Hand-over note after the visit to the patrol company

They watch pipelines and forest for their clients, and build and repair most of their own field equipment. They now rent aircraft by the hour. They want their own twin-engine, fixed-wing surveillance drone, twelve a year for their crews.

**What it carries.** They supply the sensors:
- an imaging radar of 1.6 kg and 30 W, 256 x 108 x 60 mm, which looks down and has four M4 holes at 240 x 60 mm
- a daylight zoom camera of 260 g
- a thermal camera of 130 g

The radar runs on 25 V, the cameras on 12 V. The cameras must look all round without unwinding, from the horizon to straight down.

**How it flies.** Patrol is at 90 km/h for five hours, in rain too. Span is 4 m. They ask for 27 kg without fuel. If one engine stops, sensors and radio must stay powered.

**Where it works.** Crews start from a firm track, and ground equipment may help there. There is no runway to come back to, only clearings and stubble. The sensors stand 7 g at touchdown.

**Transport and repair.** Taken apart, nothing may be longer than 2.5 m, the load bed of their van. Engines, sensors and servos must come off with hand tools, since the crews do that work themselves.

**Money.** They aim at 35,000 euros each without sensors, and will pay no more than 5,000 euros in all for moulds and jigs.

**Our side.** We are a light machining and nylon-printing shop. We have no laminating room, and the printer's chamber is 380 mm on its longest side.

---

**What the brief turns into**

Dry mass of 27 kg and about 5 kg of fuel make 32 kg. My sum of the pieces comes to 31 kg dry, so I size loads for 36 kg, or 353 N. The wing has about 1.50 m². At 25 m/s the lift coefficient is 353 / (0.5 x 1.225 x 625 x 1.50) = 0.61, which leaves room for turns. The hardest case is the landing.

**1. Coming down without a runway**

Wheels need a strip, and would hang below the cameras. I leave them off: a trolley carries the aircraft for take-off, and a 3 m parachute brings it down. The canopy is rated for 38 kg at 6 m/s, so 36 kg falls at about 5.8 m/s. On 3 m that takes a drag coefficient of 2.4, above the usual best of about 2.2, so the supplier must confirm it or the canopy must grow. Stopping that within 7 g takes at least 0.29 m, too much for skids or foam. Two airbags, each 800 x 300 mm in plan and vented at 4 kPa, push with 2 x 0.24 x 4,000 = 1,920 N. That is 5.4 g at 36 kg, and 6.3 g at 31 kg with empty tanks. At 36 kg they need 0.39 m, and they reach about 0.40 m below the blade tips. The riser is hitched to the main spar, near the centre of gravity.

**2. Where the engines go**

One engine at each end of the fuselage would put a propeller in front of the cameras. I hang them on the wing, 655 mm from the centre line. The 950 mm propellers then clear the fuselage by about 60 mm.

**3. Large propellers on small engines**

A bought 40 cc four-stroke gives 2 kW at 7,500 rpm. Driven directly, a 950 mm propeller would have tips at 373 m/s, above the speed of sound. A 500 mm one would give about a third less standing thrust from the same power. A toothed belt, 18:60, brings the speed to 2,250 rpm and the torque to 8.1 N m. With 30 inches of pitch that is 28.6 m/s of advance. At 4:1 it would be 23.8 m/s, below patrol speed. Belt pull is 2.55 / 0.0143 = 178 N, light work for two 6002 bearings rated at about 5,600 N each. Engine and bearing housing share one 6 mm aluminium plate, so belt tension stays out of the airframe.

**4. A wing without moulds**

Moulded laminates would be lightest, but we cannot laminate, and moulds would break the tooling limit at twelve a year. Printed wing skins of 1.3 mm nylon weigh 1.3 kg/m²; 0.8 mm birch plywood weighs about 0.54. Over 2.2 m² plywood saves 1.7 kg, less about 0.4 kg for the spruce strips under it. Every panel is straight along the span, so flat sheet drapes over it. Of the wing's outside, only flaps, ailerons, tips, fixed trailing edges and two servo hatches are printed.

A one-piece wing does not fit the van. I break it at 1,110 mm each side. Each outer panel's 36 mm tube slides 250 mm into the main spar, and one M5 screw pins it.

**5. The spar is sized by the landing**

At touchdown the nacelles swing down. I estimate 700 N m in the middle, still to be tested. A 38.1 x 0.9 tube alone has 956 mm³, which means 730 MPa: it fails. A 36 x 1 doubler, 900 mm long, raises this to 1,840 mm³ and 380 MPa. Both are 7075-T6, which yields at about 500 MPa. A thicker tube throughout would carry weight out to the joints, where it isn't needed.

**6. A fuselage in printable lengths**

The shell is parted at four plywood frames into five lengths of 316 to 376 mm, within the printer's 380, and a short cap closes the tail. The frames carry load across the joints, and 8 mm aluminium longerons tie the frames together. Walls are 1.3 mm, with printed ribs where the shell is long and bare.

**7. Fuel beside fire**

At an assumed lift-to-drag ratio of 10, drag is 35 N, or 880 W at 25 m/s. With 65% propeller efficiency and 0.5 kg/kWh, five hours take about 3.4 kg. Two 3.4 l tanks hold 5 kg. A fuselage tank would take the room of parachute and electronics. In the nacelles the tanks lie about 35 mm ahead of the dry centre of gravity, so burning all the fuel moves the balance by only about 5 mm. A plywood box shuts each tank off from its engine. Its firewall is faced with 0.1 mm stainless steel, and cold air sweeps the box.

**8. Sensors under the belly**

The radar hangs under the belly, in a pod with a polycarbonate window. The cameras sit in a ball under the nose. Geared drives would bring backlash into a zoom picture, so pan and tilt each have a direct-drive motor of 0.25 N m, 0.4 N m at peak. About 2 kg at a 60 mm radius, brought to 120°/s in 0.1 s, takes 0.15 N m, and air load perhaps 0.06 more. Tilt moves less mass, and a brass weight balances it. A slip ring allows endless pan.

**9. One servo for nine jobs**

Flaps, elevators, ailerons, throttles and rudder share one standard servo: 1.1 N m continuous, 3.2 at stall. That helps price and spares. With a hinge-moment coefficient of 0.5:
- flap pair at 20 m/s: 0.6 N m
- elevator and rudder at 27 m/s: about 0.8 N m each
- aileron at 35 m/s: 0.5 N m
- throttle: a small butterfly, far less

Stall puts 3.2 / 0.022 = 145 N in a pushrod. The 200 mm tail rods of M3 would buckle at about 80 N, so a 5 mm tube sleeves them. Between its bushes the 8 x 1.5 flap tube is then bent with 145 x 66 x 180 / 246 = 7.0 N m, or about 165 MPa. The lever's cross hole lies in the plane of bending and leaves only 20 mm³, so about 350 MPa. That is above the 276 MPa yield of 6061-T6: the tube must become 7075-T6 or larger in diameter, since a thicker wall alone hardly helps. Flaps and ailerons have 2 mm free at each end, because nylon grows more than the wing in the sun.

**10. Power when one engine stops**

Each engine has a 100 W generator. Radar, radio, autopilots, cameras and lamp draw 63 W, which leaves 37 W of one generator for fuel pump, ignition, servos and turret motors. Two battery packs take the peaks.

**Making**
- Nylon powder printing: shells, cowls, tail and control surfaces, ball. Most walls are 1.0 to 1.5 mm, and hollow surfaces need holes for the powder. The 407 mm ailerons are printed aslant.
- Laser: plywood ribs and frames, aluminium plates, stainless facing.
- Draping: plywood skins, steamed; radome, hot.
- Sawn tube: spars, longerons, torque tubes.
- Turning: shafts, housings, spacers.
- Bought: engines, servos, propellers, parachute, airbags, tanks, bearings.

**Assembly, wiring and service**
1. Bond the fuselage on its frames; fit radar, pod, airbags, parachute and equipment tray.
2. Fit the elevator controls and tailplanes, then the tail deck with fin, rudder and servo as one unit.
3. Raise the bench-built turret into the nose; four screws hold its carrier.
4. Thread ribs on the spar, lay in the looms, close the skins, hang flaps and engine boxes.
5. Bolt the centre wing on with four M6 screws.
6. Mount each power unit on four posts, then cowls, propeller and spinner.
7. Slide on the outer panels; a floating socket joins the aileron's lead.

Wing looms run behind the spar, and tail leads pass under the parachute.

**Check against the brief**
- Span 4 m: met, 4,000 mm.
- 27 kg dry: missed; estimated at 31 kg. Nylon shells are the price of having no laminates. Can you accept 31 kg? If not, the whole airframe must be bought in as laminates, wing and tail included: the walls of fuselage and nacelles, about 2.3 m² at 1.3 kg/m², weigh only 3 kg. The saving has to be worked out, and the moulds would break the tooling limit.
- Five hours at 90 km/h: to be tested.
- Start from a firm track: not shown; the trolley isn't in the model yet, and its run has to be worked out.
- 7 g at touchdown: by sum 5.4 g with full tanks and 6.3 g with empty ones; to be drop-tested. Hardly any stroke is spare before a blade that points straight down touches, so the airbags must be taller, or the propellers must stop with no blade down.
- All-round view: missed near the horizon. Straight abeam, blades cross the picture down to about 20° below level; astern, the pod hides about 15°. Below that it is clear to straight down. Will it do if the crew turns the aircraft towards whatever lies hidden there? If not, the ball must hang below the blade tips, which needs taller airbags and adds drag.
- Sensor supply: met; the radar is on the 25 V bus, and a board in the nose makes 12 V at 1 A for the cameras' 0.5 A.
- Radar fit: open. A sharp-cornered 108 x 60 mm section needs 70 mm of radius, and the pod's window has 62.5. Unless the lower corners are rounded, the pod must grow.
- Power on one engine: not yet shown; the steady draw on those last 37 W must be summed before release, and servo and turret peaks tested.
- Rain: gaskets, drains and a breather are in place; to be tested.
- 2.5 m load bed: met; the centre wing is 2,226 mm.
- Hand tools: met; engines, sensors and servos are screwed on.
- Price and tooling: not costed; both sums are due before release. Draped skins, printed shells and the common servo serve them.

Other weak spots: I expect the wing skins to buckle at about 4 g, below the landing load, so they need closer stringers. A damaged fuselage section behind the nose is bonded in and cannot be swapped alone. Does that suit your crews, or must its joints be screwed?

Neither a laminated airframe nor a lower camera ball is in the model that follows. Your answers on weight, view and fuselage joints all hold up its release, since each could change the fuselage.

design.py (build123d, millimetres) builds the pieces and their assembly, and ends with product, the parts list, where each made piece names the folder of its shop programs. Its other words: bodies: what moves as one, the first standing still; joins: how the copies of a body hold; joints: a tree, each at 0 in the pose drawn; loops: pins that close a linkage; couples: gears, screws, belts and cables; cables: drawn only; order: each copy with the way it comes from, and how far; show: about six seconds of the product at work; stands: false if it is held, hung or bolted down; yearly: how many are made in a year; spec: the ratings, loads, sizes and flows of such a product; drives: what moves each axis; tools: tool points with their payload; balances: it walks, flies, swims or balances. Part 1 of 6:

FILE: design.py
"""Twin-engine fixed-wing surveillance drone of 4 m span.

Aircraft axes: x forward, y to the left wing, z up, from the wing's leading edge on the centre line.
Airframe pieces are lofted from that datum; machined and bought pieces lie about their own axis.
"""

import math
from bisect import bisect
from functools import cache
from itertools import accumulate

from build123d import *


HEIGHT = 437  # of the datum over the lowest blade tips
SIDES = (-1, 1)  # right, left
GLUE = 0.15  # bond line
FIT = 2 * GLUE  # clearance of printed and laser-cut holes
WALL = 1.3  # fuselage shell
COWL_WALL = 1.2
THIN = 1.0  # tail and control surfaces
RING_T, RING_H = 2.5, 7  # ribs inside the shells
END_RIB_T = 3  # closes the hollow control surfaces
ROUND_END = 30  # sections in the lofts of nose and cowls
TIGHT, SHAFT_TIGHT = 0.02, 0.01  # interference of bearing seats: N7 in housings, k5 on shafts
EDGE = 0.5  # chamfer on turned ends
PITCH = {2: 0.4, 3: 0.5, 4: 0.7, 5: 0.8, 6: 1, 8: 1.25}  # ISO 261
CLEARANCE = {3: 3.4, 4: 4.5, 5: 5.5, 6: 6.6}  # ISO 273
TEE_HOLE, TEE_BARREL = {3: 4.5, 4: 5.5, 5: 6.5}, 4  # for tee nuts in plywood
LEAD_IN = 0.8  # chamfer at the mouths of printed bores
GASKET_T, GASKET_GAP, GASKET_W = 1.5, 1, 4  # foam, squeezed by a third

# Fuselage: x, half width, keel, crown, widest line, fullness above and below it
FUSELAGE = (
    (-1358, 62, -46, -24, -35, 4, 4),
    (-1290, 79, -62, -15, -42, 3.3, 4.5),
    (-1160, 85, -76, -11, -52, 2.9, 5),
    (-1020, 87, -81, -11, -56, 2.4, 5),
    (-900, 92, -113, -12, -80, 2.2, 5),
    (-720, 106, -180, -12, -128, 2.1, 5),
    (-540, 122, -235, -8, -168, 2.3, 6),
    (-410, 126, -256, -4, -175, 2.7, 6),
    (-150, 126, -256, 18, -175, 4.4, 6),
    (20, 126, -256, 16, -175, 4.6, 6),
    (100, 130, -253, 17, -175, 2.8, 6),
    (145, 136, -230, 30, -172, 2.5, 6),
    (270, 134, -198, 62, -148, 2.4, 5),
    (380, 110, -178, 50, -124, 2.3, 4),
    (460, 74, -160, -8, -116, 2.2, 3),
    (505, 41, -138, -62, -110, 2, 2.4),
    (522, 8, -115, -99, -107, 2, 2),
)
NOSE_X, END_X, PITOT_Z = FUSELAGE[-1][0], FUSELAGE[0][0], FUSELAGE[-1][4]
FRAME_X = (160, -156, -480, -856)  # the shell is parted at its frames to fit the printer
NOSE_RINGS, REAR_RINGS, STRINGER_Y = (225, 320, 385, 445), (-530, -572, -625, -670, -735, -800), 28
CAP_X = -1232  # joint of the tail cap
SPONSON = ((FRAME_X[2], 40), (-400, 48), (-250, 58), (-20, 62), (50, 56), (100, 30), (140, 3), (FRAME_X[0], 0))  # x, extra half width
SPONSON_TOP, SPONSON_SHOULDER = -128, 48
OUTLET_Y, OUTLET_Z, OUTLET_D, OUTLET_L = 124, -190, 72, 62
LOUVRE_X, LOUVRE_Z = (-312, -255, -102), -78
STATIC_PORT, STATIC_PORT_D = (-172, -88), 6  # x, z; one each side, for the barometers
FRAME_T, FRAME_INSET, FLANGE_W, FLANGE_T = 6, 4, 12, 5
FRAME_DOORS = ((88, -200, -82), (88, -200, -82), (70, -200, -88), (50, -105, -48))  # half width, sill, lintel
UPPER_WAY_Z = -50  # slots for the sensor leads
LONGERON_D, LONGERON_WALL, UPPER_LONGERON, LOWER_LONGERON = 8, 1, (66, -62), (102, -165)  # y, z
NOSE_SCREWS = [(s * 36, z) for s in SIDES for z in (-210, 17)]  # reached through the turret's well and under the nose hatch
DOME_X, DOME_Z = 178, 0  # nose hatch
DOME_DOOR = [(190, -62), (385, -62), (428, -24), (428, 24), (385, 62), (190, 62)]
DOME_SCREWS = [(x, s * 72) for x in (215, 350) for s in SIDES]
CHUTE_X, CHUTE_Z, CHUTE_HATCH, CHUTE_L, CHUTE_W = -645, -42, 290, 200, 112  # parachute bay
CHUTE_SCREWS = [(CHUTE_X + e * (CHUTE_L / 2 + 9), s * 25) for e in SIDES for s in SIDES]
CHUTE_MAGNETS = [(CHUTE_X + e * (CHUTE_HATCH / 2 - 12), s * 35) for e in SIDES for s in SIDES]
DECK_X, DECK_Z, DECK_DOOR = (-1224, -925), -26, 56  # tail deck
DECK_SCREWS = [(x, s * 26) for x in (DECK_X[0] + 8, DECK_X[1] - 8) for s in SIDES]
CAP_DOOR = (-60, -30)  # sill and lintel of the socket for the tail cap
TAIL_RINGS = (-880, -910)  # either side of the blade aerial
BAY_X, BAY_Z = (14, 146), -6  # battery hatch
BAY_DOOR = (BAY_X[1] - BAY_X[0] - 10, 126, 12)  # length, width, corner; the packs are tilted out through here
BAY_SCREWS = [(x, s * 72) for x in (BAY_X[0] + 20, BAY_X[1] - 20) for s in SIDES]
SWITCH_AT, GNSS_AT = (-435, 102, -95), (405, 0, DOME_Z)  # the switch is in the left side
BILGE_DRAIN_D, BILGE_DRAIN_X, BILGE_DRAIN_Y = 4, (-146, -400), 76  # at the rear of either bay, since the wing frame parts their bilges
FORE_DRAINS, AFT_DRAINS = ([(x, s * BILGE_DRAIN_Y) for s in SIDES] for x in BILGE_DRAIN_X)
FLOOR_RIB_H, LIMBER = 16, 5  # a rib carries the radar's rear screws into the sponsons; its notches let the bilge drain

AIRBAG, AIRBAG_X, AIRBAG_Y, AIRBAG_Z, AIRBAG_EAR = (120, 68, 40), -66, 118, -241, 2
AIRBAG_DOOR, AIRBAG_DOOR_T, AIRBAG_DOOR_GAP = (150, 76, 8), 2.5, 0.4  # length, width, corner
AIRBAG_SCREWS, AIRBAG_STOPS = [(e * 67, 0) for e in SIDES], [(e * 68, s * 27) for e in SIDES for s in SIDES]
AIRBAG_MAGNETS, AIRBAG_RIBS = AIRBAG_STOPS[::3], (-27, 0, 27)
RISER_LUG_T, RISER_LUG_W, RISER_EYE_Z = 6, 24, 56  # the parachute's riser is hitched to a lug on the main spar

# Belly fittings: x, y of their spigots
BEACON, BLADE, ALTIMETER, STUB, LAMP, SIDE_BLADE = (-1080, 0), (-893, 0), (-769, 0), (-706, 0), (-606, 0), (-590, 88)
ELEMENT_D, ELEMENT_L = 2.7, {STUB: 26, SIDE_BLADE: 58, BEACON: 44}  # aerials inside the fairings
PATCH_D, PATCH_Z = 50, (5.5, 9.5)  # the altimeter's aerial
RAIL_POSTS, RAIL_DROP = ((-930, -52), (-868, -52)), 18
DIPOLE_X, DIPOLE_FEED_X, DIPOLE_Z, DIPOLE_D, DIPOLE_WALL, DIPOLE_L = -831, -925, -235, 10, 1, 284
DIPOLE_GAP = 8  # the balun parts the dipole's two arms

# Equipment tray
TRAY_X, TRAY_W, TRAY_T = (-386, 160), 124, 4
TRAY_Z = FRAME_DOORS[0][1]
TRAY_TOP = TRAY_Z + TRAY_T
BATTERY, BATTERY_X, BATTERY_Y = (136, 44, 42), 80, 23
CLAMP_Y, CLAMP_FOOT, PAD_T, PAD_SQUEEZE = 54, 6, 3, 1
CLAMP_SCREWS, TRAY_SCREWS = [(BATTERY_X, s * CLAMP_Y) for s in SIDES], [(-300, s * 44) for s in SIDES]
AUTOPILOT, AUTOPILOT_X, AUTOPILOT_Y = (94, 44, 22), -222, 30
RADIO, RADIO_X, UNIT_EAR_T = (70, 100, 22), -331, 2.5  # it lies across the tray
HAND_HOLES = ((-151, -11), (-340, -164))  # under the wing: over the power board, and over autopilots and radio
POWER_BOARD, POWER_BOARD_X, STANDOFF = (140, 100), -81, 8
TURRET_BOARD, TURRET_BOARD_X = (40, 76), 78  # ahead of the pan axis
BOARD_T, BOARD_EDGE, BOARD_POST = 1.6, 5, 7
POWER_PLUGS = {  # x, y of the sockets on each board
    "right battery": (65, -22), "left battery": (65, 22), "turret": (63, 0), "right wing": (8, -42), "left wing": (8, 42), "switch": (50, -45), "lamp": (50, 45),
    "right autopilot": (-45, -45), "left autopilot": (-45, 45), "parachute": (-65, -31), "radar": (-65, -16), "tail": (-63, 3), "radio": (-65, 25), "airbags": (34, -43),
}
TURRET_PLUGS = {"supply": (0, -32), "pan motor": (-16, -19), "pan encoder": (-16, 0), "slip ring": (0, 33)}

# Wing: NACA 4415
CHORD, TIP_CHORD, THICK, CAMBER = 385, 345, 0.15, 0.04
BREAK_Y, PANEL_Y, TIP_Y = 1110, 1110.5, 1835
SKIN, SKIN_X = 0.8, -292  # thickness, rear edge; aircraft birch plywood with its grain at 45 degrees
REAR_SPAR_X, REAR_SPAR_T = -285, 3
RIB_END = REAR_SPAR_X + REAR_SPAR_T
SPAR, SPAR_D, SPAR_WALL = (-115, 14), 38.1, 0.9  # x, z
JOINER_D, JOINER_WALL, JOINER_IN = 36, 0.6, 250
RIB_T, JOINT_RIB_T, BLOCK_W = 3, 6, 20
DOUBLER_WALL, DOUBLER_L = 1, 900  # in the middle of the main spar, where the nacelles bend it down on landing
RIB_Y, OUTER_RIB_Y, LOCK_Y = (230, 402, 900), (1270, 1418, 1560, 1700, 1821), 1050
STRINGER_W, STRINGER_H, STRINGER_X, NOSE_STRIP_X = 3, 8, (-46, -88, -142, -192, -246), -6  # spruce under the skins
CENTRE_STRINGERS = [(x, 1) for x in STRINGER_X] + [(x, -1) for x in STRINGER_X[1:]]  # x, and upper or lower
OUTER_STRINGERS = [(STRINGER_X[1], 1), (STRINGER_X[3], 1), (STRINGER_X[2], -1)]
WING_BOLTS, WING_BOLT_Y = ((-60, 14), (-235, 22)), 60  # x and seat of the M6 bolts
LOCK_SEAT, LOCK_HOLE = 38, 5.2
LOOM, LOOM_D, LOOM_EXIT_X, LOOM_EXIT_Y, LOOM_EXIT_D = (-175, 14), 26, -177, (16, 558), 20  # cable way, and its exits to fuselage and nacelle
CONNECTOR_L, CONNECTOR_D = 16, 18  # each half, at the wing break
WING_DOWEL = (-245, 13)
TIP_PLUG, TIP_SOCKET, TIP_SCREW_Y, TIP_SCREW_SEAT = 10, 40, 1845, 37  # the wing tip slides on to the spar
FLAP_HINGE, AILERON_HINGE = (-300, 9.3), (-300, 6.5)
ROOT_FILLET_Y, END_GAP, AILERON_Y, HORN_Y = 163, 2, 1426, 1490  # the end gaps let the nylon flaps and ailerons grow in the heat
FLAP_TUBE_PROUD = 3  # past its end bushes, so that it stays in them as it floats
PRINT_SLANT = 30  # ailerons and wing tips lie aslant in the printer
WING_TIP = ((TIP_Y, 0, -345, 0, 0.15), (1862, -1, -366, 0, 0.138), (1892, -7, -394, 2, 0.12), (1928, -25, -402, 6, 0.105),
            (1962, -66, -400, 12, 0.09), (1987, -140, -393, 18, 0.075), (2000, -235, -380, 22, 0.07))  # y, nose, tail, z, thickness
HATCH_AT, HATCH, HATCH_LEDGE, HATCH_R, HATCH_GAP = (-200, 1470), (90, 76), 12, 6, 0.5  # aileron servo hatch
HATCH_SCREWS = [(e * (HATCH[0] - HATCH_LEDGE) / 2, s * 26) for e in SIDES for s in SIDES]
TORQUE_D, TORQUE_WALL, CROSS_HOLE, BUSH_D, BUSH_L = 8, 1.5, 3.1, 10, 6  # torque tubes and their bushes
SPRING_PIN_D, SPRING_PIN_L = 2.5, 16  # ISO 8752; they hold flaps, elevators and rudder on their tubes

# Tail: NACA 0010
TAIL_X, TAIL_Z, TAIL_CHORD, TAIL_THICK = -1015, -50, 270, 0.10
STUB_Y, TAIL_TIP_Y = 104, 483
TAIL_SPAR_X, TAIL_SPAR_D, TAIL_SPAR_Y, TAIL_DOWEL_X, TAIL_SCREW_Y = -1085, 16, 250, -1150, 130
TAIL_SPAR_WALL, TAIL_SCREW_PILOT, FIN_POST_WALL = 1.5, 2.3, 1
ELEVATOR_X, ELEVATOR_TUBE_Y = -1190, (35, TAIL_TIP_Y + BUSH_L)
TAIL_TIP = ((0, 0, -313, 0, 0.086), (22, -6, -312, 0, 0.084), (42, -30, -310, 0, 0.078), (57, -80, -304, 0, 0.07), (67, -155, -276, 0, 0.07))
FIN = ((-16, -1045, -1302, 0, 0.10), (285, -1240, -1418, 0, 0.10))  # z, nose, tail, y, thickness
FIN_TIP = (FIN[1], (316, -1261, -1429, 0, 0.095), (341, -1291, -1437, 0, 0.085), (357, -1331, -1442, 0, 0.075), (364, -1375, -1440, 0, 0.07))
RUDDER_ROOT, RUDDER_RAKE, RUDDER_Z = (-1145, 0, -10), 32.5, (4, 282)
RUDDER_POST, FIN_POST, FIN_POST_X, FIN_POST_D = (-2, 362), (-104, 200), 46, 12  # along the hinge
RUDDER_PIN = 30  # along the hinge
RUDDER_BUSH_L = 12  # reaches down to the rudder, which keeps it in
COUPLER_D, COUPLER_FLAT, COUPLER_BUSH_AT = 14, 6, -8.5  # the coupler is the rudder's lower journal
WICK_AT = (-1425, 0, 351)

# Nacelle, rows as for the fuselage
NACELLE = (
    (-345, 80, -44, 14, -2, 3, 2.5),
    (-290, 108, -96, 24, -10, 2.8, 2.6),
    (-200, 127, -168, 34, -35, 2.6, 2.7),
    (-130, 133, -210, 42, -60, 2.6, 2.8),
    (0, 136, -250, 78, -90, 2.5, 2.8),
    (90, 134, -252, 96, -90, 2.4, 2.8),
    (170, 119, -222, 104, -65, 2.4, 2.7),
    (222, 97, -152, 106, -20, 2.2, 2.3),
    (248, 76, -46, 106, 30, 2, 2),
)
NACELLE_Y, PROP_Z, COWL_FRONT = 655, NACELLE[-1][4], NACELLE[-1][0]
COWL_X, COWL_Z = -130, -140  # seams; the one at COWL_X runs on under the nacelle
CHIN_RINGS, COWL_RINGS = (-50, 45, 130), (45, 130)
NACELLE_TAIL_W, NACELLE_TAIL_X = 252, -423
COWL_LUGS, COWL_LUG_Z = ((-80, 119), (178, 99)), -127  # x, y
PROBE_AT, PROBE_L = (75, 30, -262), 145
EXHAUST_AT, EXHAUST_END, SHIELD_D, SHIELD_Z = (108, -15), -280, 35, (-253, -241)  # the tailpipe ends 30 clear of the cowl, in a stainless sleeve
COWL_DRAIN = (38, 0)  # at the chin's lowest point
KEEL_Y, KEEL_T, FIREWALL_X, FIREWALL_T, FIREWALL_TOP, BOX_BOTTOM = 70, 4, 20, 6, 36, -172  # the engine box shuts the tank off from the engine
FOIL_T, REAR_WALL_T, SERVO_DOUBLER_T = 0.1, 1.5, 3
BAFFLE, BAFFLE_Z = (24, 2 * KEEL_Y, 10), -7  # the wing's nose presses into it, and so closes the top of the box
FIREWALL_FACE = FIREWALL_X + FIREWALL_T + FOIL_T
KEEL_TABS, FLOOR_TABS, TAB = (-120, 5), (-125, -30), 40
KEEL_BOLTS, LUG_W, NACELLE_RIB_T = ((-40, -33), (-160, -33)), 30, 6  # x, z; the box hangs on lugs of two ribs
FLOOR_END, FLOOR_Z, FLOOR_T = -182, -163, 3  # z of its top
FAIRING_HOOK, FAIRING_SCREWS = (-145, -135), [(-338, s * 40) for s in SIDES]  # the fairing hooks on ears of the tank floor
CHIN_SCREWS, CHIN_BRACKET_T = ((-105, -131), (0, -131)), 3  # x, z in each keel
TANK, TANK_X = (186, 136, 144), -86  # 3.4 l, or 2.5 kg of petrol
FILLER, FILLER_D, FILLER_END = (-146, -60), 12, 135  # x, z; it stands out of each nacelle's left side
DUCT_D, DUCT_WALL, DRAIN_AT, DRAIN_END = 14, 0.5, (-116, 61), -214  # cold air sweeps the box; vent and leaks go overboard behind the exhaust
ECU, ECU_Z = (70, 50, 22), 10
FUEL_WAY, AIR_WAY, WAY_D = (-24, -50), (-58, -34), 14  # through the firewall

# Power unit: 2 kW at 7,500 rpm, belted down 18:60 to 8.1 N m at 2,250 rpm, anticlockwise from the front
# At full throttle the engine turns 5,600 rpm standing, for 125 N of thrust, and reaches 7,500 rpm at 27 m/s
POSTS = [(s * y, z) for s in SIDES for y, z in ((56, 22), (48, -118))]
POST_D, PLATE_X, PLATE_T = 12, 184, 6
ISOLATOR_D, ISOLATOR_H, ISOLATOR_HOLE, SNUBBER_T = 24, 6, 14, 2  # a rubber bush each side of the firewall, between washers on a through screw
SPACER_TUBE_D, SPACER_TUBE_WALL, SPACER_TUBE_L = 10, 1.5, 16.5  # sets their squeeze
SPACER_TUBE_X = (FIREWALL_X + FIREWALL_FACE - SPACER_TUBE_L) / 2
POST_X = SPACER_TUBE_X + SPACER_TUBE_L + SNUBBER_T
BELT_PITCH, BELT_W, PINION_TEETH, PULLEY_TEETH, BELT_CENTRES = 5, 25, 18, 60, 107.2  # HTD 420-5M
CRANK_Z = PROP_Z - BELT_CENTRES
PULLEY_X, PULLEY_HUB, PULLEY_L, CRANK_THREAD = 192, 4, 34, 10.5
ENGINE_SCREWS = [(s * 30, e * 30) for s in SIDES for e in SIDES]
THROTTLE_X, THROTTLE_Y, BARREL_X, SPARK_Y, SPARK_TOP = -124, 20, {-1: -58, 1: -46}, 89, 44  # from the engine's flange
HOUSING_X, HOUSING_L, HOUSING_PCD, HOUSING_SPIGOT, HOUSING_FLANGE_T = 124, 65, 54, 38, 5
PROP_BEARING = (15, 20.4, 32, 9)  # 6002: bore, inner ring, outside, width
SHAFT_X, DRIVER_X, DRIVER_D, DRIVER_T, PILOT_D, PROP_PCD = 107, 252, 56, 10, 10, 42
SHAFT_THREAD, SPINNER_THREAD, CENTRE_HOLE = (14, 1), 12, 4
KEY, KEY_L, KEY_DEPTH = 5, 25, 3  # DIN 6885
BACKPLATE_D, BACKPLATE_T, HUB_L, WASHER_T = 149, 2, 34, 4
HUB_X = DRIVER_X + BACKPLATE_T
SHAFT_END = HUB_X + HUB_L + WASHER_T
SPINNER_R, SPINNER_L, PROP_TURN = 76, 104, -12
BLADE_ROWS = ((24, 30, 24, 60), (76, 38, 18, 52), (130, 57, 13, 42), (190, 67, 10, 32), (260, 65, 8, 25), (330, 60, 7, 20),
              (400, 55, 5.5, 17), (445, 51, 4.5, 15), (466, 44, 3.5, 14), (475, 26, 2.5, 14))  # radius, chord, thickness, pitch angle

# Standard servo and its parallel linkage
SERVO_L, SERVO_W, SERVO_UP, SERVO_DOWN, SERVO_MID = 40.4, 20, 10, 26.7, -10.1
SERVO_EARS, SERVO_EAR_T, SERVO_TIP, SPLINE_D = 54.5, 2.5, 15.4, 5.9
SERVO_HOLES = [(SERVO_MID + e * 49.5 / 2, s * 5) for e in SIDES for s in SIDES]
ARM, BALL_W, LINK_L, LINK_THREAD, LEVER_T, LEVER_HUB, LEVER_FLAT = 22, 6, 21, 10, 8, 18, 8
WING_LINK, TAIL_LINK, ELEVATOR_LINK_Y = 90, 200, 48
LEVER_BORE, LEVER_SLIT = TORQUE_D + 0.05, 2
SLEEVE_D, SLEEVE_WALL, SLEEVE_L = 5, 0.9, 146  # keeps the long pushrods from buckling
SERVO_BACK = SERVO_TIP + 2 + BALL_W / 2  # from the pushrod to the servo's seat
CRADLE_Z, CRADLE_SCREWS = -75, [(-960, s * 46) for s in SIDES]

# Turret
TURRET_AT, BALL_R, BALL_HALF, CHEEK_IN, CHEEK_SEAT, COVER_Y, COVER_FLAT = (274, 0, -272), 99, 60.5, 62, 69, 76, 93
SKIRT_Z, COVER_TOP, YOKE_TOP, WELL_R, COLLAR_Z = 66, 56, 122, 102, -198
TURRET_WALL = 1.5
COVER_SCREWS = ((-40, 38), (40, 38), (0, -48))
BALL_SPLIT, CAMERA_X, CAMERA_PLATE_T = 36, -25, 3
TRIM_X, TRIM_D, TRIM_T = -87, 40, 10  # balances the cameras about the tilt axis
VENT_D, VENT_HOLE, VENT_SEAT = 12, 6, 98.5  # the sealed ball breathes through a membrane at its lowest point
FACE_SCREWS = [(s * 51, e * 60) for s in SIDES for e in SIDES]
CAMERA_PLATE_SCREWS = [(s * 18, e * 57) for s in SIDES for e in SIDES]
DAY_EYE, THERMAL_EYE, WINDOW_X = (20, 50), (-33, 34), 80  # z, diameter
ROOF_Z, DAMPER_H, TURRET_PLATE_T = -137, 15, 3
DAMPERS = [(e * 42, s * 42) for e in SIDES for s in SIDES]
CARRIER, CARRIER_SCREWS = (112, 116), [(e * 64, s * 46) for e in SIDES for s in SIDES]  # the whole turret drops out on this carrier
BRIDGE_Y, BRIDGE_H, SLIP_RING_SCREW = 46, 28, 17
TRUNNION_PCD, TRUNNION_L = 35, 17

# Direct drive of pan and tilt, along z from the face of its housing
DRIVE_D, DRIVE_SEAT, DRIVE_L, DRIVE_FLANGE, DRIVE_PCD = 55, 26, 30, 76, 67
STATOR_D, STATOR_Z, STATOR_L, ROTOR_BORE = 50, 15, 8, 26
OUTPUT_D, OUTPUT_Z, OUTPUT_T, OUTPUT_PCD, HOLLOW_D = 44, -7, 5, 37, 13
MAIN_BEARING, TAIL_BEARING = (30, 33.8, 42, 7), (20, 23.8, 32, 7)  # 6806 and 6804
LID_TOP, TAIL_BEARING_Z, CLIP_Z, DRIVE_END = 34.5, 33, 40, 46
READER_SCREWS, LEAD_HOLE, LEAD_HOLE_D = [(27, s * 6) for s in SIDES], (-21.5, 0), 4

# Belly pod
BELLY_Z, POD_Z, POD_R, RADOME_R, RADOME_T = -256, -272, 70, 64, 1.5
POD_NOSE, POD_WINDOW, POD_RING, POD_END = -14, (-372, -125), 20, -510
POD_WALL, POD_BORE_R, POD_BORE_TOP = 1.5, RADOME_R - 4, BELLY_Z - 4
RADAR_X, RADAR_PITCH, POD_EAR = -250, 240, 5  # radar and pod are screwed on from below
RADAR_SCREWS, POD_SCREWS = [(RADAR_X + e * RADAR_PITCH / 2, s * 30) for e in SIDES for s in SIDES], [(-92, 0), (-404, 0)]
RADAR_PLUG = (-250, 0)  # its leads rise between the autopilots

CUT, KEEP = Mode.SUBTRACT, Mode.INTERSECT
FORE, AFT, LEFT, RIGHT, UP, DOWN = (1, 0, 0), (-1, 0, 0), (0, 1, 0), (0, -1, 0), (0, 0, 1), (0, 0, -1)
FAR = 3000
HERE = [Location()]


# ---------------------------------------------------------------- features

def facing(at, z, x=None):
    """A place whose z axis points along z."""
    return Location(Plane(origin=at, z_dir=z, x_dir=x or (LEFT if abs(z[0]) == 1 else FORE)))


def spots(points, z=0, base=Location()):
    return [base * Pos(x, y, z) for x, y in points]


def circle_of(count, pcd, start=0):
    turns = [math.radians(start + 360 * k / count) for k in range(count)]
    return [(pcd / 2 * math.cos(t), pcd / 2 * math.sin(t)) for t in turns]


def station(x):
    """The plane across the aircraft at x; its own x and y are the aircraft's y and z."""
    return facing((x, 0, 0), FORE)


def buttock(y):
    """The plane along the aircraft at y; its own x and y are the aircraft's x and z, and it faces right."""
    return facing((0, y, 0), RIGHT)


def turned_over(places):
    return [p * Rot(180, 0, 0) for p in places]


def box(x0=-FAR, x1=FAR, y0=-FAR, y1=FAR, z0=-FAR, z1=FAR):
    (x0, x1), (y0, y1), (z0, z1) = sorted((x0, x1)), sorted((y0, y1)), sorted((z0, z1))
    return Solid.make_box(x1 - x0, y1 - y0, z1 - z0, Plane((x0, y0, z0)))


def pins(places, d, z0, z1, mode=Mode.ADD):
    """A round boss at each place, from z0 to z1 along its axis."""
    add([Solid.make_cylinder(d / 2, z1 - z0, Plane(p).offset(z0)) for p in places], mode=mode)


def holes(places, d, z0, z1):
    pins(places, d, z0, z1, CUT)


def slab(place, length, width, radius, z0, z1, mode=Mode.ADD):
    """A pad or pocket with round corners."""
    with BuildSketch(Plane(place).offset(z0)) as outline:
        RectangleRounded(length, width, radius)
    extrude(outline.sketch, amount=z1 - z0, mode=mode)


def prism(place, corners, z0, z1, mode=Mode.ADD):
    plane = Plane(place).offset(z0)
    extrude(plane * Face(Wire.make_polygon(corners)), amount=z1 - z0, dir=plane.z_dir, mode=mode)


def hexagon(across, z0, z1, mode=Mode.ADD):
    prism(Location(), circle_of(6, across / math.cos(math.pi / 6)), z0, z1, mode)


def spun(profile, place=Location(), mode=Mode.ADD):
    """A profile of (diameter, z) revolved about the place's axis."""
    face = Face(Wire.make_polygon([(d / 2, 0, z) for d, z in profile]))
    revolve(place * face, Axis.Z.located(place), mode=mode)


def lead_ins(places, d, size=LEAD_IN):
    """Chamfers the mouth of the bore under each place."""
    for place in places:
        spun([(0, -size - 1), (d - 2, -size - 1), (d + 2 * size, 0), (0, 0)], place, CUT)


def sleeve(bore, d, length, z=0):
    with BuildPart() as part:
        spun([(bore, z), (d, z), (d, z + length), (bore, z + length)])
    return part.part


def mirrored(left):
    with BuildPart() as part:
        mirror(left, about=Plane.XZ)
    return part.part


# ---------------------------------------------------------------- lines of fuselage and nacelle

def eased(rows, x):
    """The row at x, on curves that never overshoot the given rows and that round off at the last."""
    along = lambda v: -math.sqrt(rows[-1][0] + 1 - v)
    knots = [along(r[0]) for r in rows]
    steps = [b - a for a, b in zip(knots, knots[1:])]
    rates = [[(v - u) / h for u, v in zip(a[1:], b[1:])] for a, b, h in zip(rows, rows[1:], steps)]
    slopes = [rates[0], *([2 * p * q / (p + q) if p * q > 0 else 0 for p, q in zip(a, b)] for a, b in zip(rates, rates[1:])), rates[-1]]
    k = min(max(bisect(knots, along(x)) - 1, 0), len(steps) - 1)
    h, t = steps[k], (along(x) - knots[k]) / steps[k]
    return [(1 + 2 * t) * (1 - t) ** 2 * a + t * (1 - t) ** 2 * h * p + t * t * (3 - 2 * t) * b + t * t * (t - 1) * h * q
            for a, b, p, q in zip(rows[k][1:], rows[k + 1][1:], slopes[k], slopes[k + 1])]


def girth(rows, x, count, sponson=False, inset=0):
    """Points at even steps up the left side of the section at x, from keel to crown."""
    half, keel, crown, mid, above, below = eased(rows, x)
    extra = eased(SPONSON, min(x, SPONSON[-1][0]))[0] if sponson else 0
    fine = []
    for k in range(401):
        c, s = math.sin(k * math.pi / 400), -math.cos(k * math.pi / 400)
        power, high = (above, crown - mid) if s > 0 else (below, mid - keel)
        reach = (abs(c) ** power + abs(s) ** power) ** (-1 / power)
        z = mid + (high - inset) * reach * s
        t = min(max((SPONSON_TOP - z) / SPONSON_SHOULDER, 0), 1)
        fine.append(Vector(x, (half - inset + extra * t * t * (3 - 2 * t)) * reach * c, z))
    run = [0, *accumulate((b - a).length for a, b in zip(fine, fine[1:]))]
    marks = [(bisect(run, run[-1] * k / count) - 1, run[-1] * k / count) for k in range(1, count)]
    return [fine[0], *(fine[i] + (fine[i + 1] - fine[i]) * ((s - run[i]) / (run[i + 1] - run[i])) for i, s in marks), fine[-1]]


def hoop(rows, x, wall=0, sponson=False, inset=0):
    """The section at x: the outside, the inside of a wall, or drawn in by inset for a flange."""
    count = 36 if sponson else 20
    points = girth(rows, x, count, sponson, inset)
    if wall:
        ways = [Vector(LEFT), *((b - a).normalized() for a, b in zip(points, points[2:])), Vector(RIGHT)]
        inward = [Vector(0, -w.Z, w.Y) for w in ways]
        behind = girth(rows, x - 1, count, sponson)
        points = [p + n * wall * math.hypot(1, (p - q).dot(n)) for p, q, n in zip(points, behind, inward)]
    step = (points[1] - points[0]).length
    halves = [Edge.make_spline([Vector(x, s * p.Y, p.Z) for p in points], [Vector(0, s * step, 0), Vector(0, -s * step, 0)],
                               parameters=list(range(count + 1)), scale=False) for s in SIDES]
    return Wire(halves)


@cache
def hull(rows, x0, x1, wall=0, sponson=False, count=10):
    """The body from x0 to x1, or with a wall the room inside it."""
    tip = rows[-1][0] + 1
    a, b = math.sqrt(tip - x0), math.sqrt(tip - x1)
    return Solid.make_loft([hoop(rows, tip - (a + (b - a) * k / count) ** 2, wall, sponson) for k in range(count + 1)])


def ring_ribs(rows, stations):
    """Leaves ribs standing in the room inside a shell."""
    add([box(x, x + RING_T) - Solid.extrude(Pos(-1, 0, 0) * Face(hoop(rows, x, inset=RING_H)), (RING_T + 2, 0, 0)) for x in stations], mode=CUT)


def floor_rib(x):
    """Leaves a rib standing across the belly, up to the shoulders of the sponsons."""
    above = Solid.extrude(Pos(-RING_T, 0, 0) * Face(hoop(FUSELAGE, x, sponson=True, inset=FLOOR_RIB_H)), (2 * RING_T, 0, 0))
    limbers = [box(y0=y - LIMBER / 2, y1=y + LIMBER / 2, z1=BELLY_Z + LIMBER) for _, y in AFT_DRAINS]
    add(box(x - RING_T / 2, x + RING_T / 2, z1=SPONSON_TOP - SPONSON_SHOULDER) - above - limbers, mode=CUT)


def belly(x, y=0):
    half, keel, _, mid, _, below = eased(FUSELAGE, x)
    return mid + (keel - mid) * (1 - abs(y / half) ** below) ** (1 / below)


def frame_seat(x):
    """Opens the end of a fuselage section, and cuts the rebate for half of the frame at x."""
    for inset, depth in ((FLANGE_W, FLANGE_T + 1), (FRAME_INSET, FRAME_T / 2)):
        extrude(Pos(-depth, 0, 0) * Face(hoop(FUSELAGE, x, inset=inset)), amount=2 * depth, dir=FORE, mode=CUT)


# ---------------------------------------------------------------- aerofoils

def foil(x, side, chord=CHORD, thick=THICK, camber=CAMBER):
    """Height of the upper (1) or lower (-1) surface at x behind the nose; the trailing edge is 1.2 thick."""
    u = abs(x) / chord
    half = 5 * thick * (0.2969 * math.sqrt(u) - 0.126 * u - 0.3516 * u ** 2 + 0.2843 * u ** 3 - 0.1036 * u ** 4)
    line = (0.8 * u - u * u) / 0.16 if u < 0.4 else (0.2 + 0.8 * u - u * u) / 0.36
    return chord * (camber * line + side * half) + side * 0.6 * u


def chord_at(y):
    return CHORD + (TIP_CHORD - CHORD) * max(y - BREAK_Y, 0) / (TIP_Y - BREAK_Y)


def contour(side, end, inset=0, count=16, **section):
    """Points (x, z) of one surface from the nose back to x = end, inset under the skin."""
    points = [(-inset, 0)]
    for k in range(1, count + 1):
        x = end * (k / count) ** 2
        rise = (foil(x - 0.01, side, **section) - foil(x, side, **section)) / 0.01
        slant = math.hypot(1, rise)
        if k < count:
            points.append((x - side * inset * rise / slant, foil(x, side, **section) - side * inset / slant))
        else:
            points.append((x, foil(x, side, **section) - side * inset * slant))
    return points


def curve(points):
    return Edge.make_spline([Vector(p) for p in points], parameters=list(range(len(points))))


def closed(*curves):
    """A face bounded by these curves, with a straight line across each gap."""
    gaps = [Edge.make_line(a @ 1, b @ 0) if (a @ 1 - b @ 0).length > 1e-6 else None for a, b in zip(curves, (*curves[1:], curves[0]))]
    return Face(Wire([e for pair in zip(curves, gaps) for e in pair if e is not None]))


def foil_face(end, inset=0, **section):
    return closed(curve(contour(1, end, inset, **section)[::-1] + contour(-1, end, inset, **section)[1:]))


def hollow_end(chord, thick, camber, wall):
    """How far back the room inside a section reaches."""
    return next(x for x in range(-int(chord), 0) if foil(x, 1, chord, thick, camber) - foil(x, -1, chord, thick, camber) > 2 * wall + 1.5)


def rear_face(front, inset=0, nose=False, chord=CHORD, thick=THICK, camber=CAMBER):
    """The section behind x = front; a control surface has a round nose."""
    end = hollow_end(chord, thick, camber, inset) if inset else -chord
    steps = [front + (end - front) * k / 5 for k in range(6)]
    upper, lower = ([(x, foil(x, s, chord, thick, camber) - s * inset) for x in steps] for s in (1, -1))
    top, bottom = upper[0][1], lower[0][1]
    arc = [Edge.make_three_point_arc(lower[0], (front + (top - bottom) / 2, (top + bottom) / 2), upper[0])] if nose else []
    return closed(curve(upper), curve(lower[::-1]), *arc)


def spanned(face_at, y0, y1):
    """A straight-lined body between the sections at y0 and y1."""
    return Solid.make_loft([(buttock(y) * face_at(y)).outer_wire() for y in (y0, y1)], ruled=True)


def faired(rows, camber=0, wall=0, upright=False):
    """A tip or fin through rows of (span, nose, tail, lift, thickness), or with a wall the room inside it."""
    wires = []
    for span, nose, tail, lift, thick in rows:
        chord = nose - tail
        face = foil_face(hollow_end(chord, thick, camber, wall) if wall else -chord, wall, chord=chord, thick=thick, camber=camber, count=9)
        wires.append(((Pos(nose, lift, span) if upright else buttock(span) * Pos(nose, lift)) * face).outer_wire())
    return Solid.make_loft(wires, ruled=len(rows) == 2)


def wing_bed(gap, end=-CHORD, width=400):
    """All that lies above the wing's lower surface, lowered by gap."""
    lower = contour(-1, end, -gap)
    rim = Wire.make_polygon([lower[-1], (NACELLE_TAIL_X, lower[-1][1]), (NACELLE_TAIL_X, 200), (gap, 200), lower[0]], close=False)
    return Solid.extrude(buttock(-width / 2) * Face(Wire([curve(lower), *rim.edges()])), (0, width, 0))


# ---------------------------------------------------------------- places of the mechanisms

class Linkage:
    """A servo arm and an equal lever, joined by a pushrod. In `hinge`, x runs to the servo and z along its spline."""

    def __init__(self, at, slope, length, spline, arm_up):
        way = (math.cos(math.radians(slope)), 0, math.sin(math.radians(slope)))
        self.hinge, self.length = facing(at, (0, spline, 0), way), length
        self.hand = -spline * arm_up
        self.servo = self.hinge * Pos(length, 0, -SERVO_BACK) * Rot(0, 0, 180)
        self.arm = self.hinge * Pos(length, 0, -BALL_W / 2) * Rot(0, 0, 90 * self.hand)
        self.lever = self.hinge * Pos(0, 0, -(BALL_W + LEVER_T) / 2) * Rot(90 - 90 * self.hand, 0, 0) * Pos(0, 0, -LEVER_T / 2)
        self.eyes = [self.hinge * Pos(0, ARM * self.hand), self.hinge * Pos(length, ARM * self.hand) * Rot(0, 0, 180)]


FLAP_SLOPE, ELEVATOR_SLOPE = -30, -2
FLAP_LINK_Y = NACELLE_Y - KEEL_Y + SERVO_BACK
FLAP_LINKS = [Linkage((FLAP_HINGE[0], s * FLAP_LINK_Y, FLAP_HINGE[1]), FLAP_SLOPE, WING_LINK, s, -1) for s in SIDES]
AILERON_LINKS = [Linkage((AILERON_HINGE[0], s * HORN_Y, AILERON_HINGE[1]), 0, WING_LINK, s, -1) for s in SIDES]
ELEVATOR_LINKS = [Linkage((ELEVATOR_X, s * ELEVATOR_LINK_Y, TAIL_Z), ELEVATOR_SLOPE, TAIL_LINK, s, 1) for s in SIDES]
LINKS = FLAP_LINKS + ELEVATOR_LINKS + AILERON_LINKS
INNER_FLAP_Y = (ROOT_FILLET_Y + END_GAP, NACELLE_Y - NACELLE_TAIL_W / 2 - END_GAP)
OUTER_FLAP_Y = (NACELLE_Y + NACELLE_TAIL_W / 2 + END_GAP, BREAK_Y - JOINT_RIB_T - END_GAP)
FLAP_TUBE_Y = (ROOT_FILLET_Y - BUSH_L - FLAP_TUBE_PROUD, BREAK_Y + FLAP_TUBE_PROUD)

RAKE = math.radians(RUDDER_RAKE)
RUDDER_UP, RUDDER_FORE = (-math.sin(RAKE), 0, math.cos(RAKE)), (math.cos(RAKE), 0, math.sin(RAKE))
RUDDER = facing(RUDDER_ROOT, RUDDER_UP, RUDDER_FORE)
RUDDER_SERVO = RUDDER * Pos(0, 0, RUDDER_POST[0] - 4 - SERVO_TIP) * Rot(0, 0, -90)
FIN_SOCKET = RUDDER * Pos(FIN_POST_X, 0, 0)
ENGINE = Pos(PLATE_X, 0, CRANK_Z)
THROTTLE = facing((THROTTLE_X, 0, 0), LEFT)
THROTTLE_SERVO = facing((THROTTLE_X, THROTTLE_Y + SERVO_TIP, 0), RIGHT, DOWN)
HATCH_EDGES = [Vector(x, HATCH_AT[1], foil(x, -1, chord_at(HATCH_AT[1]))) for x in (HATCH_AT[0] - HATCH[0] / 2, HATCH_AT[0] + HATCH[0] / 2)]
HATCH_WAY = (HATCH_EDGES[1] - HATCH_EDGES[0]).normalized()
HATCH_RISE = foil(HATCH_AT[0], -1, chord_at(HATCH_AT[1] + 1)) - foil(HATCH_AT[0], -1, chord_at(HATCH_AT[1]))  # toward the tip
HATCHES = [facing((HATCH_AT[0], s * HATCH_AT[1], (HATCH_EDGES[0].Z + HATCH_EDGES[1].Z) / 2), (-HATCH_WAY.Z, -s * HATCH_RISE, HATCH_WAY.X), tuple(HATCH_WAY)) for s in SIDES]
SWITCH = facing(SWITCH_AT, LEFT)
AIRBAGS = [Pos(AIRBAG_X, s * AIRBAG_Y, AIRBAG_Z) for s in SIDES]
TURRET = Pos(TURRET_AT)
PAN_AXIS = Pos(TURRET_AT[0], 0, 0)
PAN_DRIVE = Pos(0, 0, YOKE_TOP - 2 - OUTPUT_Z)
TILT_DRIVE = facing((0, CHEEK_SEAT - DRIVE_SEAT, 0), LEFT, UP)
TRUNNION = buttock(-CHEEK_SEAT)
BALL_VENT = facing((0, 0, -VENT_SEAT), DOWN)


def thrust_line(x):
    return facing((x, 0, PROP_Z), FORE)


def corners(size):
    """Mounting holes of a circuit board."""
    return [(e * (size[0] / 2 - BOARD_EDGE), s * (size[1] / 2 - BOARD_EDGE)) for e in SIDES for s in SIDES]


def feet(size):
    """Tapped holes under a tank."""
    return [(e * (size[0] / 2 - 15), 0) for e in SIDES]


def ears(size):
    """Screw holes at the ends of a boxed unit."""
    return [(e * (size[0] / 2 + 5), 0) for e in SIDES]


def grown(outline, by):
    """Length, width and corner radius, offset outward."""
    length, width, radius = outline
    return length + 2 * by, width + 2 * by, radius + by


def on_flap_hinge(y):
    """A place on the flap's tube, square to the lever's cross screw."""
    return Pos(FLAP_HINGE[0], y, FLAP_HINGE[1]) * Rot(0, -FLAP_SLOPE, 0)


def longerons(x, *pairs):
    return spots([(s * y, z) for y, z in pairs for s in SIDES], base=station(x))


def servo_window(place, z0, z1, pilot=2.3):
    """Window 40.9 x 20.5 and screw holes at 49.5 x 10 for a standard servo, with a notch that lets its lead pass."""
    slab(place * Pos(SERVO_MID, 0), SERVO_L + 0.5, SERVO_W + 0.5, 0.6, z0, z1, CUT)
    slab(place * Pos(SERVO_MID - SERVO_L / 2, 0), 6.8, 3.4, 1.6, z0, z1, CUT)
    holes(spots(SERVO_HOLES, base=place), pilot, z0, z1)


# ---------------------------------------------------------------- fuselage

def make_nose():
    joint = FRAME_X[0]
    board_posts = spots(corners(TURRET_BOARD), ROOF_Z, PAN_AXIS * Pos(TURRET_BOARD_X, 0))
    pitot, screws = [facing((NOSE_X, 0, PITOT_Z), FORE)], spots(NOSE_SCREWS, base=station(joint))
    with BuildPart() as nose:
        add(hull(FUSELAGE, joint, NOSE_X, count=ROUND_END))
        pins([PAN_AXIS], 2 * WELL_R + 6, COLLAR_Z, ROOF_Z - 10)  # collar
        add(box(x0=DOME_X, z0=DOME_Z), mode=CUT)
        with BuildPart(mode=CUT):
            add(hull(FUSELAGE, joint + FLANGE_T, NOSE_X - 6, WALL, count=ROUND_END))
            add(box(x0=DOME_X - 2, z0=DOME_Z - 2), mode=CUT)
            holes([PAN_AXIS], 2 * WELL_R + 4, -300, ROOF_Z)
            holes(screws, 12, 0, 22)
            ring_ribs(FUSELAGE, NOSE_RINGS)
        holes([PAN_AXIS], 2 * WELL_R, -300, ROOF_Z - 3)  # turret well
        slab(PAN_AXIS, *CARRIER, 10, ROOF_Z - 4, ROOF_Z + 1, CUT)
        holes(spots(CARRIER_SCREWS, ROOF_Z, PAN_AXIS), CLEARANCE[4], -4, 1)
        pins(board_posts, 7, 0, BOARD_POST)
        holes(board_posts, 2.3, -1.5, BOARD_POST)
        slab(Pos(288, 0, DOME_Z), 188, 124, 16, -3, 1, CUT)
        pins(spots(DOME_SCREWS, DOME_Z), 11, -10, -1)
        holes(spots(DOME_SCREWS, DOME_Z), 5, -11, 1)
        frame_seat(joint)
        pins(screws, 14, FRAME_T / 2, 8)
        holes(screws, CLEARANCE[4], 0, 9)
        holes(screws, 8, 8, 24)
        holes(pitot, 6 + FIT, -10, 1)
    return nose.part


def round_dome_door(width, z, thickness, mode=Mode.ADD):
    with BuildSketch(Plane.XY.offset(z)) as outline:
        Polygon(*DOME_DOOR, align=None)
        offset(amount=width)
    extrude(outline.sketch, amount=thickness, mode=mode)


def make_nose_gasket():
    with BuildPart() as gasket:
        round_dome_door(GASKET_W, 0, GASKET_T)
        prism(Location(), DOME_DOOR, 0, GASKET_T, CUT)
    return gasket.part


def make_nose_hatch():
    screws = spots(DOME_SCREWS, DOME_Z)
    with BuildPart() as hatch:
        add(hull(FUSELAGE, FRAME_X[0], NOSE_X, count=ROUND_END))
        add(box(x0=DOME_X + 0.4, z0=DOME_Z), mode=KEEP)
        with BuildPart(mode=CUT):
            add(hull(FUSELAGE, FRAME_X[0] + FLANGE_T, NOSE_X - 6, WALL, count=ROUND_END))
            add(box(x0=DOME_X + 2, z0=DOME_Z + 2.5), mode=KEEP)
            holes(screws, 12, 0, 80)
        prism(Pos(0, 0, DOME_Z), DOME_DOOR, -1, 3, CUT)
        round_dome_door(GASKET_W + FIT, DOME_Z, GASKET_GAP, CUT)
        holes(screws, CLEARANCE[4], -1, 5)
        holes(screws, 8.5, 4, 80)
    return hatch.part


def bay(x0, x1, bolt, hand_hole, count, floor_ribs=()):
    """A section with sponsons, the wing's saddle, two hard points and posts for the tray."""
    x, seat = bolt
    hard_points = spots([(x, s * WING_BOLT_Y) for s in SIDES], seat - 31)
    posts = spots([p for p in CLAMP_SCREWS + TRAY_SCREWS if x0 < p[0] < x1], TRAY_Z)
    pads = spots([p for p in RADAR_SCREWS + POD_SCREWS if x0 < p[0] < x1], BELLY_Z)
    with BuildPart() as section:
        add(hull(FUSELAGE, x0, x1, 0, True, count))
        add(wing_bed(GLUE), mode=CUT)
        with BuildPart(mode=CUT):
            add(hull(FUSELAGE, x0, x1, WALL, True, count))
            add(box(x0 + FLANGE_T, x1 - FLANGE_T), mode=KEEP)
            add(wing_bed(2.5), mode=CUT)
            for s in SIDES:  # knees that lead the wing's load into wall and longeron
                prism(station(x), [(s * 54, 30), (s * 54, -72), (s * 135, -122), (s * 135, 30)], -2.5, 2.5, CUT)
            for at in floor_ribs:
                floor_rib(at)
            holes(hard_points, 18, -18, 20)
            holes(posts, 10, -70, 0)
            holes(pads, 22, -1, 4)
            holes(pads, 10, 0, 11)
            holes([SWITCH], 32, -2, 30)
            for well in AIRBAGS:
                slab(well, *grown(AIRBAG_DOOR, WALL), -20, 2, CUT)
            add(box(BAY_X[0] - 2, BAY_X[1] + 2, z0=BAY_Z - 2), mode=CUT)
        slab(Pos(sum(hand_hole) / 2, 0, 0), hand_hole[1] - hand_hole[0], 100, 8, -24, 0, CUT)
        holes(hard_points, 7, -14, 5)
        holes(posts, 5, -10, 1)
        holes(pads, 5, -1, 9.5)
        holes(longerons(x, UPPER_LONGERON), LONGERON_D + FIT, -4, 4)
        holes(spots([(s * 152, -205) for s in SIDES], base=station(FRAME_X[1])), 40, -8, 8)  # air way along the sponsons
        add([box(at - 2.5, at + 2.5, s * 100, s * 140, LOUVRE_Z - 18, LOUVRE_Z + 18) for at in LOUVRE_X if x0 < at < x1 for s in SIDES], mode=CUT)
        frame_seat(x0)
        frame_seat(x1)
    return section.part


def make_fore_bay():
    screws = spots(NOSE_SCREWS, -FRAME_T / 2, station(FRAME_X[0]))
    with BuildPart() as section:
        add(bay(FRAME_X[1], FRAME_X[0], WING_BOLTS[0], HAND_HOLES[0], 18))
        pins(screws, 14, -10, 0)
        holes(screws, 5, -11, 1)
        add(box(*BAY_X, z0=BAY_Z), mode=CUT)
        slab(Pos(BATTERY_X, 0, BAY_Z), *BAY_DOOR, -3, 3, CUT)
        pins(spots(BAY_SCREWS, BAY_Z), 11, -10, -1)
        holes(spots(BAY_SCREWS, BAY_Z), 5, -11, 1)
        holes(spots(FORE_DRAINS, BELLY_Z), BILGE_DRAIN_D, -1, 10)
        for well in AIRBAGS:
            slab(well, *AIRBAG_DOOR, -20, 0, CUT)
            slab(well, AIRBAG[0] + 1, AIRBAG[1] + 1, 8, -1, 3, CUT)
            pins(spots(AIRBAG_SCREWS, base=well), 9, 1, 12)
            holes(spots(AIRBAG_SCREWS, base=well), 2.8, -1, 13)
            pins(spots(AIRBAG_MAGNETS, base=well), 9, 1, 4.5)
            holes(spots(AIRBAG_MAGNETS, base=well), 6 + FIT, -1, 3)
    return section.part


def airbag_door(well):
    """Lies flush in the belly on two magnets, until the bag pushes it off."""
    with BuildPart() as door:
        add(hull(FUSELAGE, FRAME_X[1], FRAME_X[0], 0, True, 18))
        slab(well, *grown(AIRBAG_DOOR, -AIRBAG_DOOR_GAP), -20, 0, KEEP)
        with BuildPart(mode=CUT):
            add(hull(FUSELAGE, FRAME_X[1], FRAME_X[0], AIRBAG_DOOR_T, True, 18))
            holes(spots(AIRBAG_STOPS, base=well), 9, -20, 1)
            add([well * box(y0=y - RING_T / 2, y1=y + RING_T / 2, z1=-AIRBAG_EAR - 3.2) for y in AIRBAG_RIBS], mode=CUT)
        holes(spots(AIRBAG_MAGNETS, base=well), 6 + FIT, -3, 1)
    return door.part


def make_airbag_door_right():
    return airbag_door(AIRBAGS[0])


def make_airbag_door_left():
    return airbag_door(AIRBAGS[1])


def make_bay_gasket():
    with BuildPart() as gasket:
        slab(Location(), *grown(BAY_DOOR, GASKET_W), 0, GASKET_T)
        slab(Location(), *BAY_DOOR, 0, GASKET_T, CUT)
    return gasket.part


def make_battery_hatch():
    screws = spots(BAY_SCREWS, BAY_Z)
    with BuildPart() as hatch:
        add(hull(FUSELAGE, FRAME_X[1], FRAME_X[0], 0, True, 18))
        add(box(BAY_X[0] + 0.4, BAY_X[1] - 0.4, z0=BAY_Z), mode=KEEP)
        with BuildPart(mode=CUT):
            add(hull(FUSELAGE, FRAME_X[1], FRAME_X[0], WALL, True, 18))
            add(box(BAY_X[0] + 2, BAY_X[1] - 2, z0=BAY_Z + 2.5), mode=KEEP)
            holes(screws, 12, 0, 80)
        slab(Pos(BATTERY_X, 0, BAY_Z), *BAY_DOOR, -3, 3, CUT)
        slab(Pos(BATTERY_X, 0, BAY_Z), *grown(BAY_DOOR, GASKET_W + 1), -1, GASKET_GAP, CUT)
        holes(screws, CLEARANCE[4], -1, 5)
        holes(screws, 8.5, 4, 80)
    return hatch.part

def make_aft_bay():
    with BuildPart() as section:
        add(bay(FRAME_X[2], FRAME_X[1], WING_BOLTS[1], HAND_HOLES[1], 10, [RADAR_X - RADAR_PITCH / 2]))
        holes(spots([(s * (OUTLET_Y + 17), OUTLET_Z) for s in SIDES], base=station(FRAME_X[2])), 24, -1, 8)
        holes(spots([RADAR_PLUG], BELLY_Z), 18, -1, 6)
        holes(spots(AFT_DRAINS, BELLY_Z), BILGE_DRAIN_D, -1, 10)
        holes(across(*STATIC_PORT), STATIC_PORT_D, -140, 140)
        holes([SWITCH], 28, 0, 30)  # well of the ignition switch
        holes([SWITCH], 6 + FIT, -3, 1)
    return section.part


def make_sponson_outlet_left():
    """Cooling air from the equipment bay leaves here."""
    axis = facing((FRAME_X[2], OUTLET_Y, OUTLET_Z), AFT)
    with BuildPart() as outlet:
        spun([(0, 0), (OUTLET_D, 0), (OUTLET_D, 12), (OUTLET_D - 10, OUTLET_L), (OUTLET_D - 14, OUTLET_L), (OUTLET_D - 4, 12), (OUTLET_D - 4, 2), (0, 2)], axis)
        add(Pos(0, GLUE, 0) * hull(FUSELAGE, FRAME_X[2] - 80, FRAME_X[2] + 10, count=5), mode=CUT)
        pins([axis * Pos(17, 0)], 24 - FIT, -FLANGE_T, 1)
        holes([axis * Pos(17, 0)], 20, -FLANGE_T, 3)
    return outlet.part


def make_sponson_outlet_right():
    return mirrored(make_sponson_outlet_left())


def spigot_places(*fittings):
    return [Pos(x, y, belly(x, y)) for x, y in fittings]


def make_rear_fuselage():
    x0, x1 = FRAME_X[3], FRAME_X[2]
    with BuildPart() as section:
        add(hull(FUSELAGE, x0, x1))
        add(box(CHUTE_X - CHUTE_HATCH / 2, CHUTE_X + CHUTE_HATCH / 2, z0=CHUTE_Z), mode=CUT)
        with BuildPart(mode=CUT):
            add(hull(FUSELAGE, x0 + FLANGE_T, x1 - FLANGE_T, WALL))
            add(box(CHUTE_X - CHUTE_HATCH / 2 - 2, CHUTE_X + CHUTE_HATCH / 2 + 2, z0=CHUTE_Z - 2.5), mode=CUT)
            ring_ribs(FUSELAGE, REAR_RINGS)
            for s in SIDES:  # stringers above the belly fittings
                top = [(x, belly(x) + RING_H + 2) for x in range(x0, x1 + 1, 47)]
                prism(buttock(s * STRINGER_Y), [(x0, -300), *top, (x1, -300)], -2, 2, CUT)
        slab(Pos(CHUTE_X, 0, CHUTE_Z), CHUTE_L + 1, CHUTE_W + 1, 12, -4, 1, CUT)
        pins(spots(CHUTE_SCREWS, CHUTE_Z), 9, -12, -1)
        holes(spots(CHUTE_SCREWS, CHUTE_Z), 2.8, -13, 1)
        pins(spots(CHUTE_MAGNETS, CHUTE_Z), 14, -5, -1)
        holes(spots(CHUTE_MAGNETS, CHUTE_Z), 10 + FIT, -3, 1)
        holes([on_belly(ALTIMETER), *spigot_places(STUB, LAMP, SIDE_BLADE)], 10 + FIT, -8, 8)
        frame_seat(x0)
        frame_seat(x1)
    return section.part


def make_parachute_hatch():
    half = CHUTE_HATCH / 2 - 0.4
    with BuildPart() as hatch:
        add(hull(FUSELAGE, FRAME_X[3], FRAME_X[2]))
        add(box(CHUTE_X - half, CHUTE_X + half, z0=CHUTE_Z), mode=KEEP)
        with BuildPart(mode=CUT):
            add(hull(FUSELAGE, FRAME_X[3] + FLANGE_T, FRAME_X[2] - FLANGE_T, WALL))
            add(box(CHUTE_X - half + 2, CHUTE_X + half - 2, z0=CHUTE_Z + 2), mode=KEEP)
        slab(Pos(CHUTE_X, 0, CHUTE_Z), CHUTE_L + 33, CHUTE_W + 1, 12, -1, 3, CUT)  # the canister's lid locates it
        slab(Pos(CHUTE_X + half, 0, CHUTE_Z), 64, 7, 3, 26, 50, CUT)  # for the riser
        pins(spots(CHUTE_MAGNETS, CHUTE_Z), 14, 1, 5)
        holes(spots(CHUTE_MAGNETS, CHUTE_Z), 10 + FIT, -1, 3)
    return hatch.part


def tail_face(end=-TAIL_CHORD, inset=0):
    return foil_face(end, inset, chord=TAIL_CHORD, thick=TAIL_THICK, camber=0)


def tail_stubs(x0, x1):
    return (Pos(TAIL_X, 0, TAIL_Z) * spanned(lambda y: tail_face(), -STUB_Y, STUB_Y)) & box(x0, x1)


def across(x, z):
    return [buttock(0) * Pos(x, z)]


def make_tail_cone():
    x1, (sill, lintel) = FRAME_X[3], CAP_DOOR
    step = Pos((FIN_SOCKET * Pos(0, 0, FIN_POST[0])).position)
    with BuildPart() as cone:
        add(hull(FUSELAGE, CAP_X, x1))
        add(tail_stubs(CAP_X, x1))
        add(box(*DECK_X, z0=DECK_Z), mode=CUT)
        with BuildPart(mode=CUT):
            add(hull(FUSELAGE, CAP_X + FLANGE_T, x1 - FLANGE_T, WALL))
            add(box(x1=DECK_X[1] + 2, z0=DECK_Z - 2), mode=CUT)
            add(box(x1=DECK_X[0] + 15, z0=lintel), mode=CUT)
            holes(spots(CRADLE_SCREWS, CRADLE_Z), 10, -40, 0)
            add(box(-1003, -999, -30, 30, z1=CRADLE_Z), mode=CUT)
            ring_ribs(FUSELAGE, TAIL_RINGS)
            holes(spigot_places(*RAIL_POSTS), 11, -5, 6)
            add(step * box(-16, 8, -10, 10, z1=13), mode=CUT)  # cheeks and gussets take the side load at the fin post's foot
            prism(step * station(-5), [(-48, -20), (-48, -3), (-10, 13), (10, 13), (48, -3), (48, -20)], 0, 3, CUT)
        add(step * box(-17, 9, -(FIN_POST_D + FIT) / 2, (FIN_POST_D + FIT) / 2, -4, 14), mode=CUT)
        slab(Pos(sum(DECK_X) / 2, 0, DECK_Z), DECK_X[1] - DECK_X[0] - 32, 2 * DECK_DOOR, 3, -3, 1, CUT)
        slab(station(CAP_X) * Pos(0, (sill + lintel) / 2), 2 * DECK_DOOR, lintel - sill, 6, -1, FLANGE_T + 1, CUT)
        pins(spots(DECK_SCREWS[2:], DECK_Z), 9, -13, -1)
        holes(spots(DECK_SCREWS[2:], DECK_Z), 2.8, -14, 1)
        holes(spots(DECK_SCREWS[:2], DECK_Z), 3.9, -6, 1)
        holes(spots(CRADLE_SCREWS, CRADLE_Z), 2.8, -12, 1)
        holes(across(TAIL_SPAR_X, TAIL_Z), TAIL_SPAR_D + 2 * GLUE, -STUB_Y, STUB_Y)
        holes(across(ELEVATOR_X, TAIL_Z), TORQUE_D + 0.8, -STUB_Y, STUB_Y)
        for s in SIDES:
            end = facing((0, s * STUB_Y, TAIL_Z), (0, s, 0))
            holes([end * Pos(ELEVATOR_X, 0)], BUSH_D, -BUSH_L, 1)
            holes([end * Pos(TAIL_DOWEL_X, 0)], 6 + FIT, -12, 1)
            for x, length in ((-1053, 36), (-1120, 42)):  # lightening pockets
                slab(end * Pos(x, 0), length, 16, 6, -14, 1, CUT)
        holes(spigot_places(BEACON, BLADE), 10 + FIT, -8, 8)
        holes(spigot_places(*RAIL_POSTS), 6 + FIT, -8, 8)
        frame_seat(x1)
    return cone.part
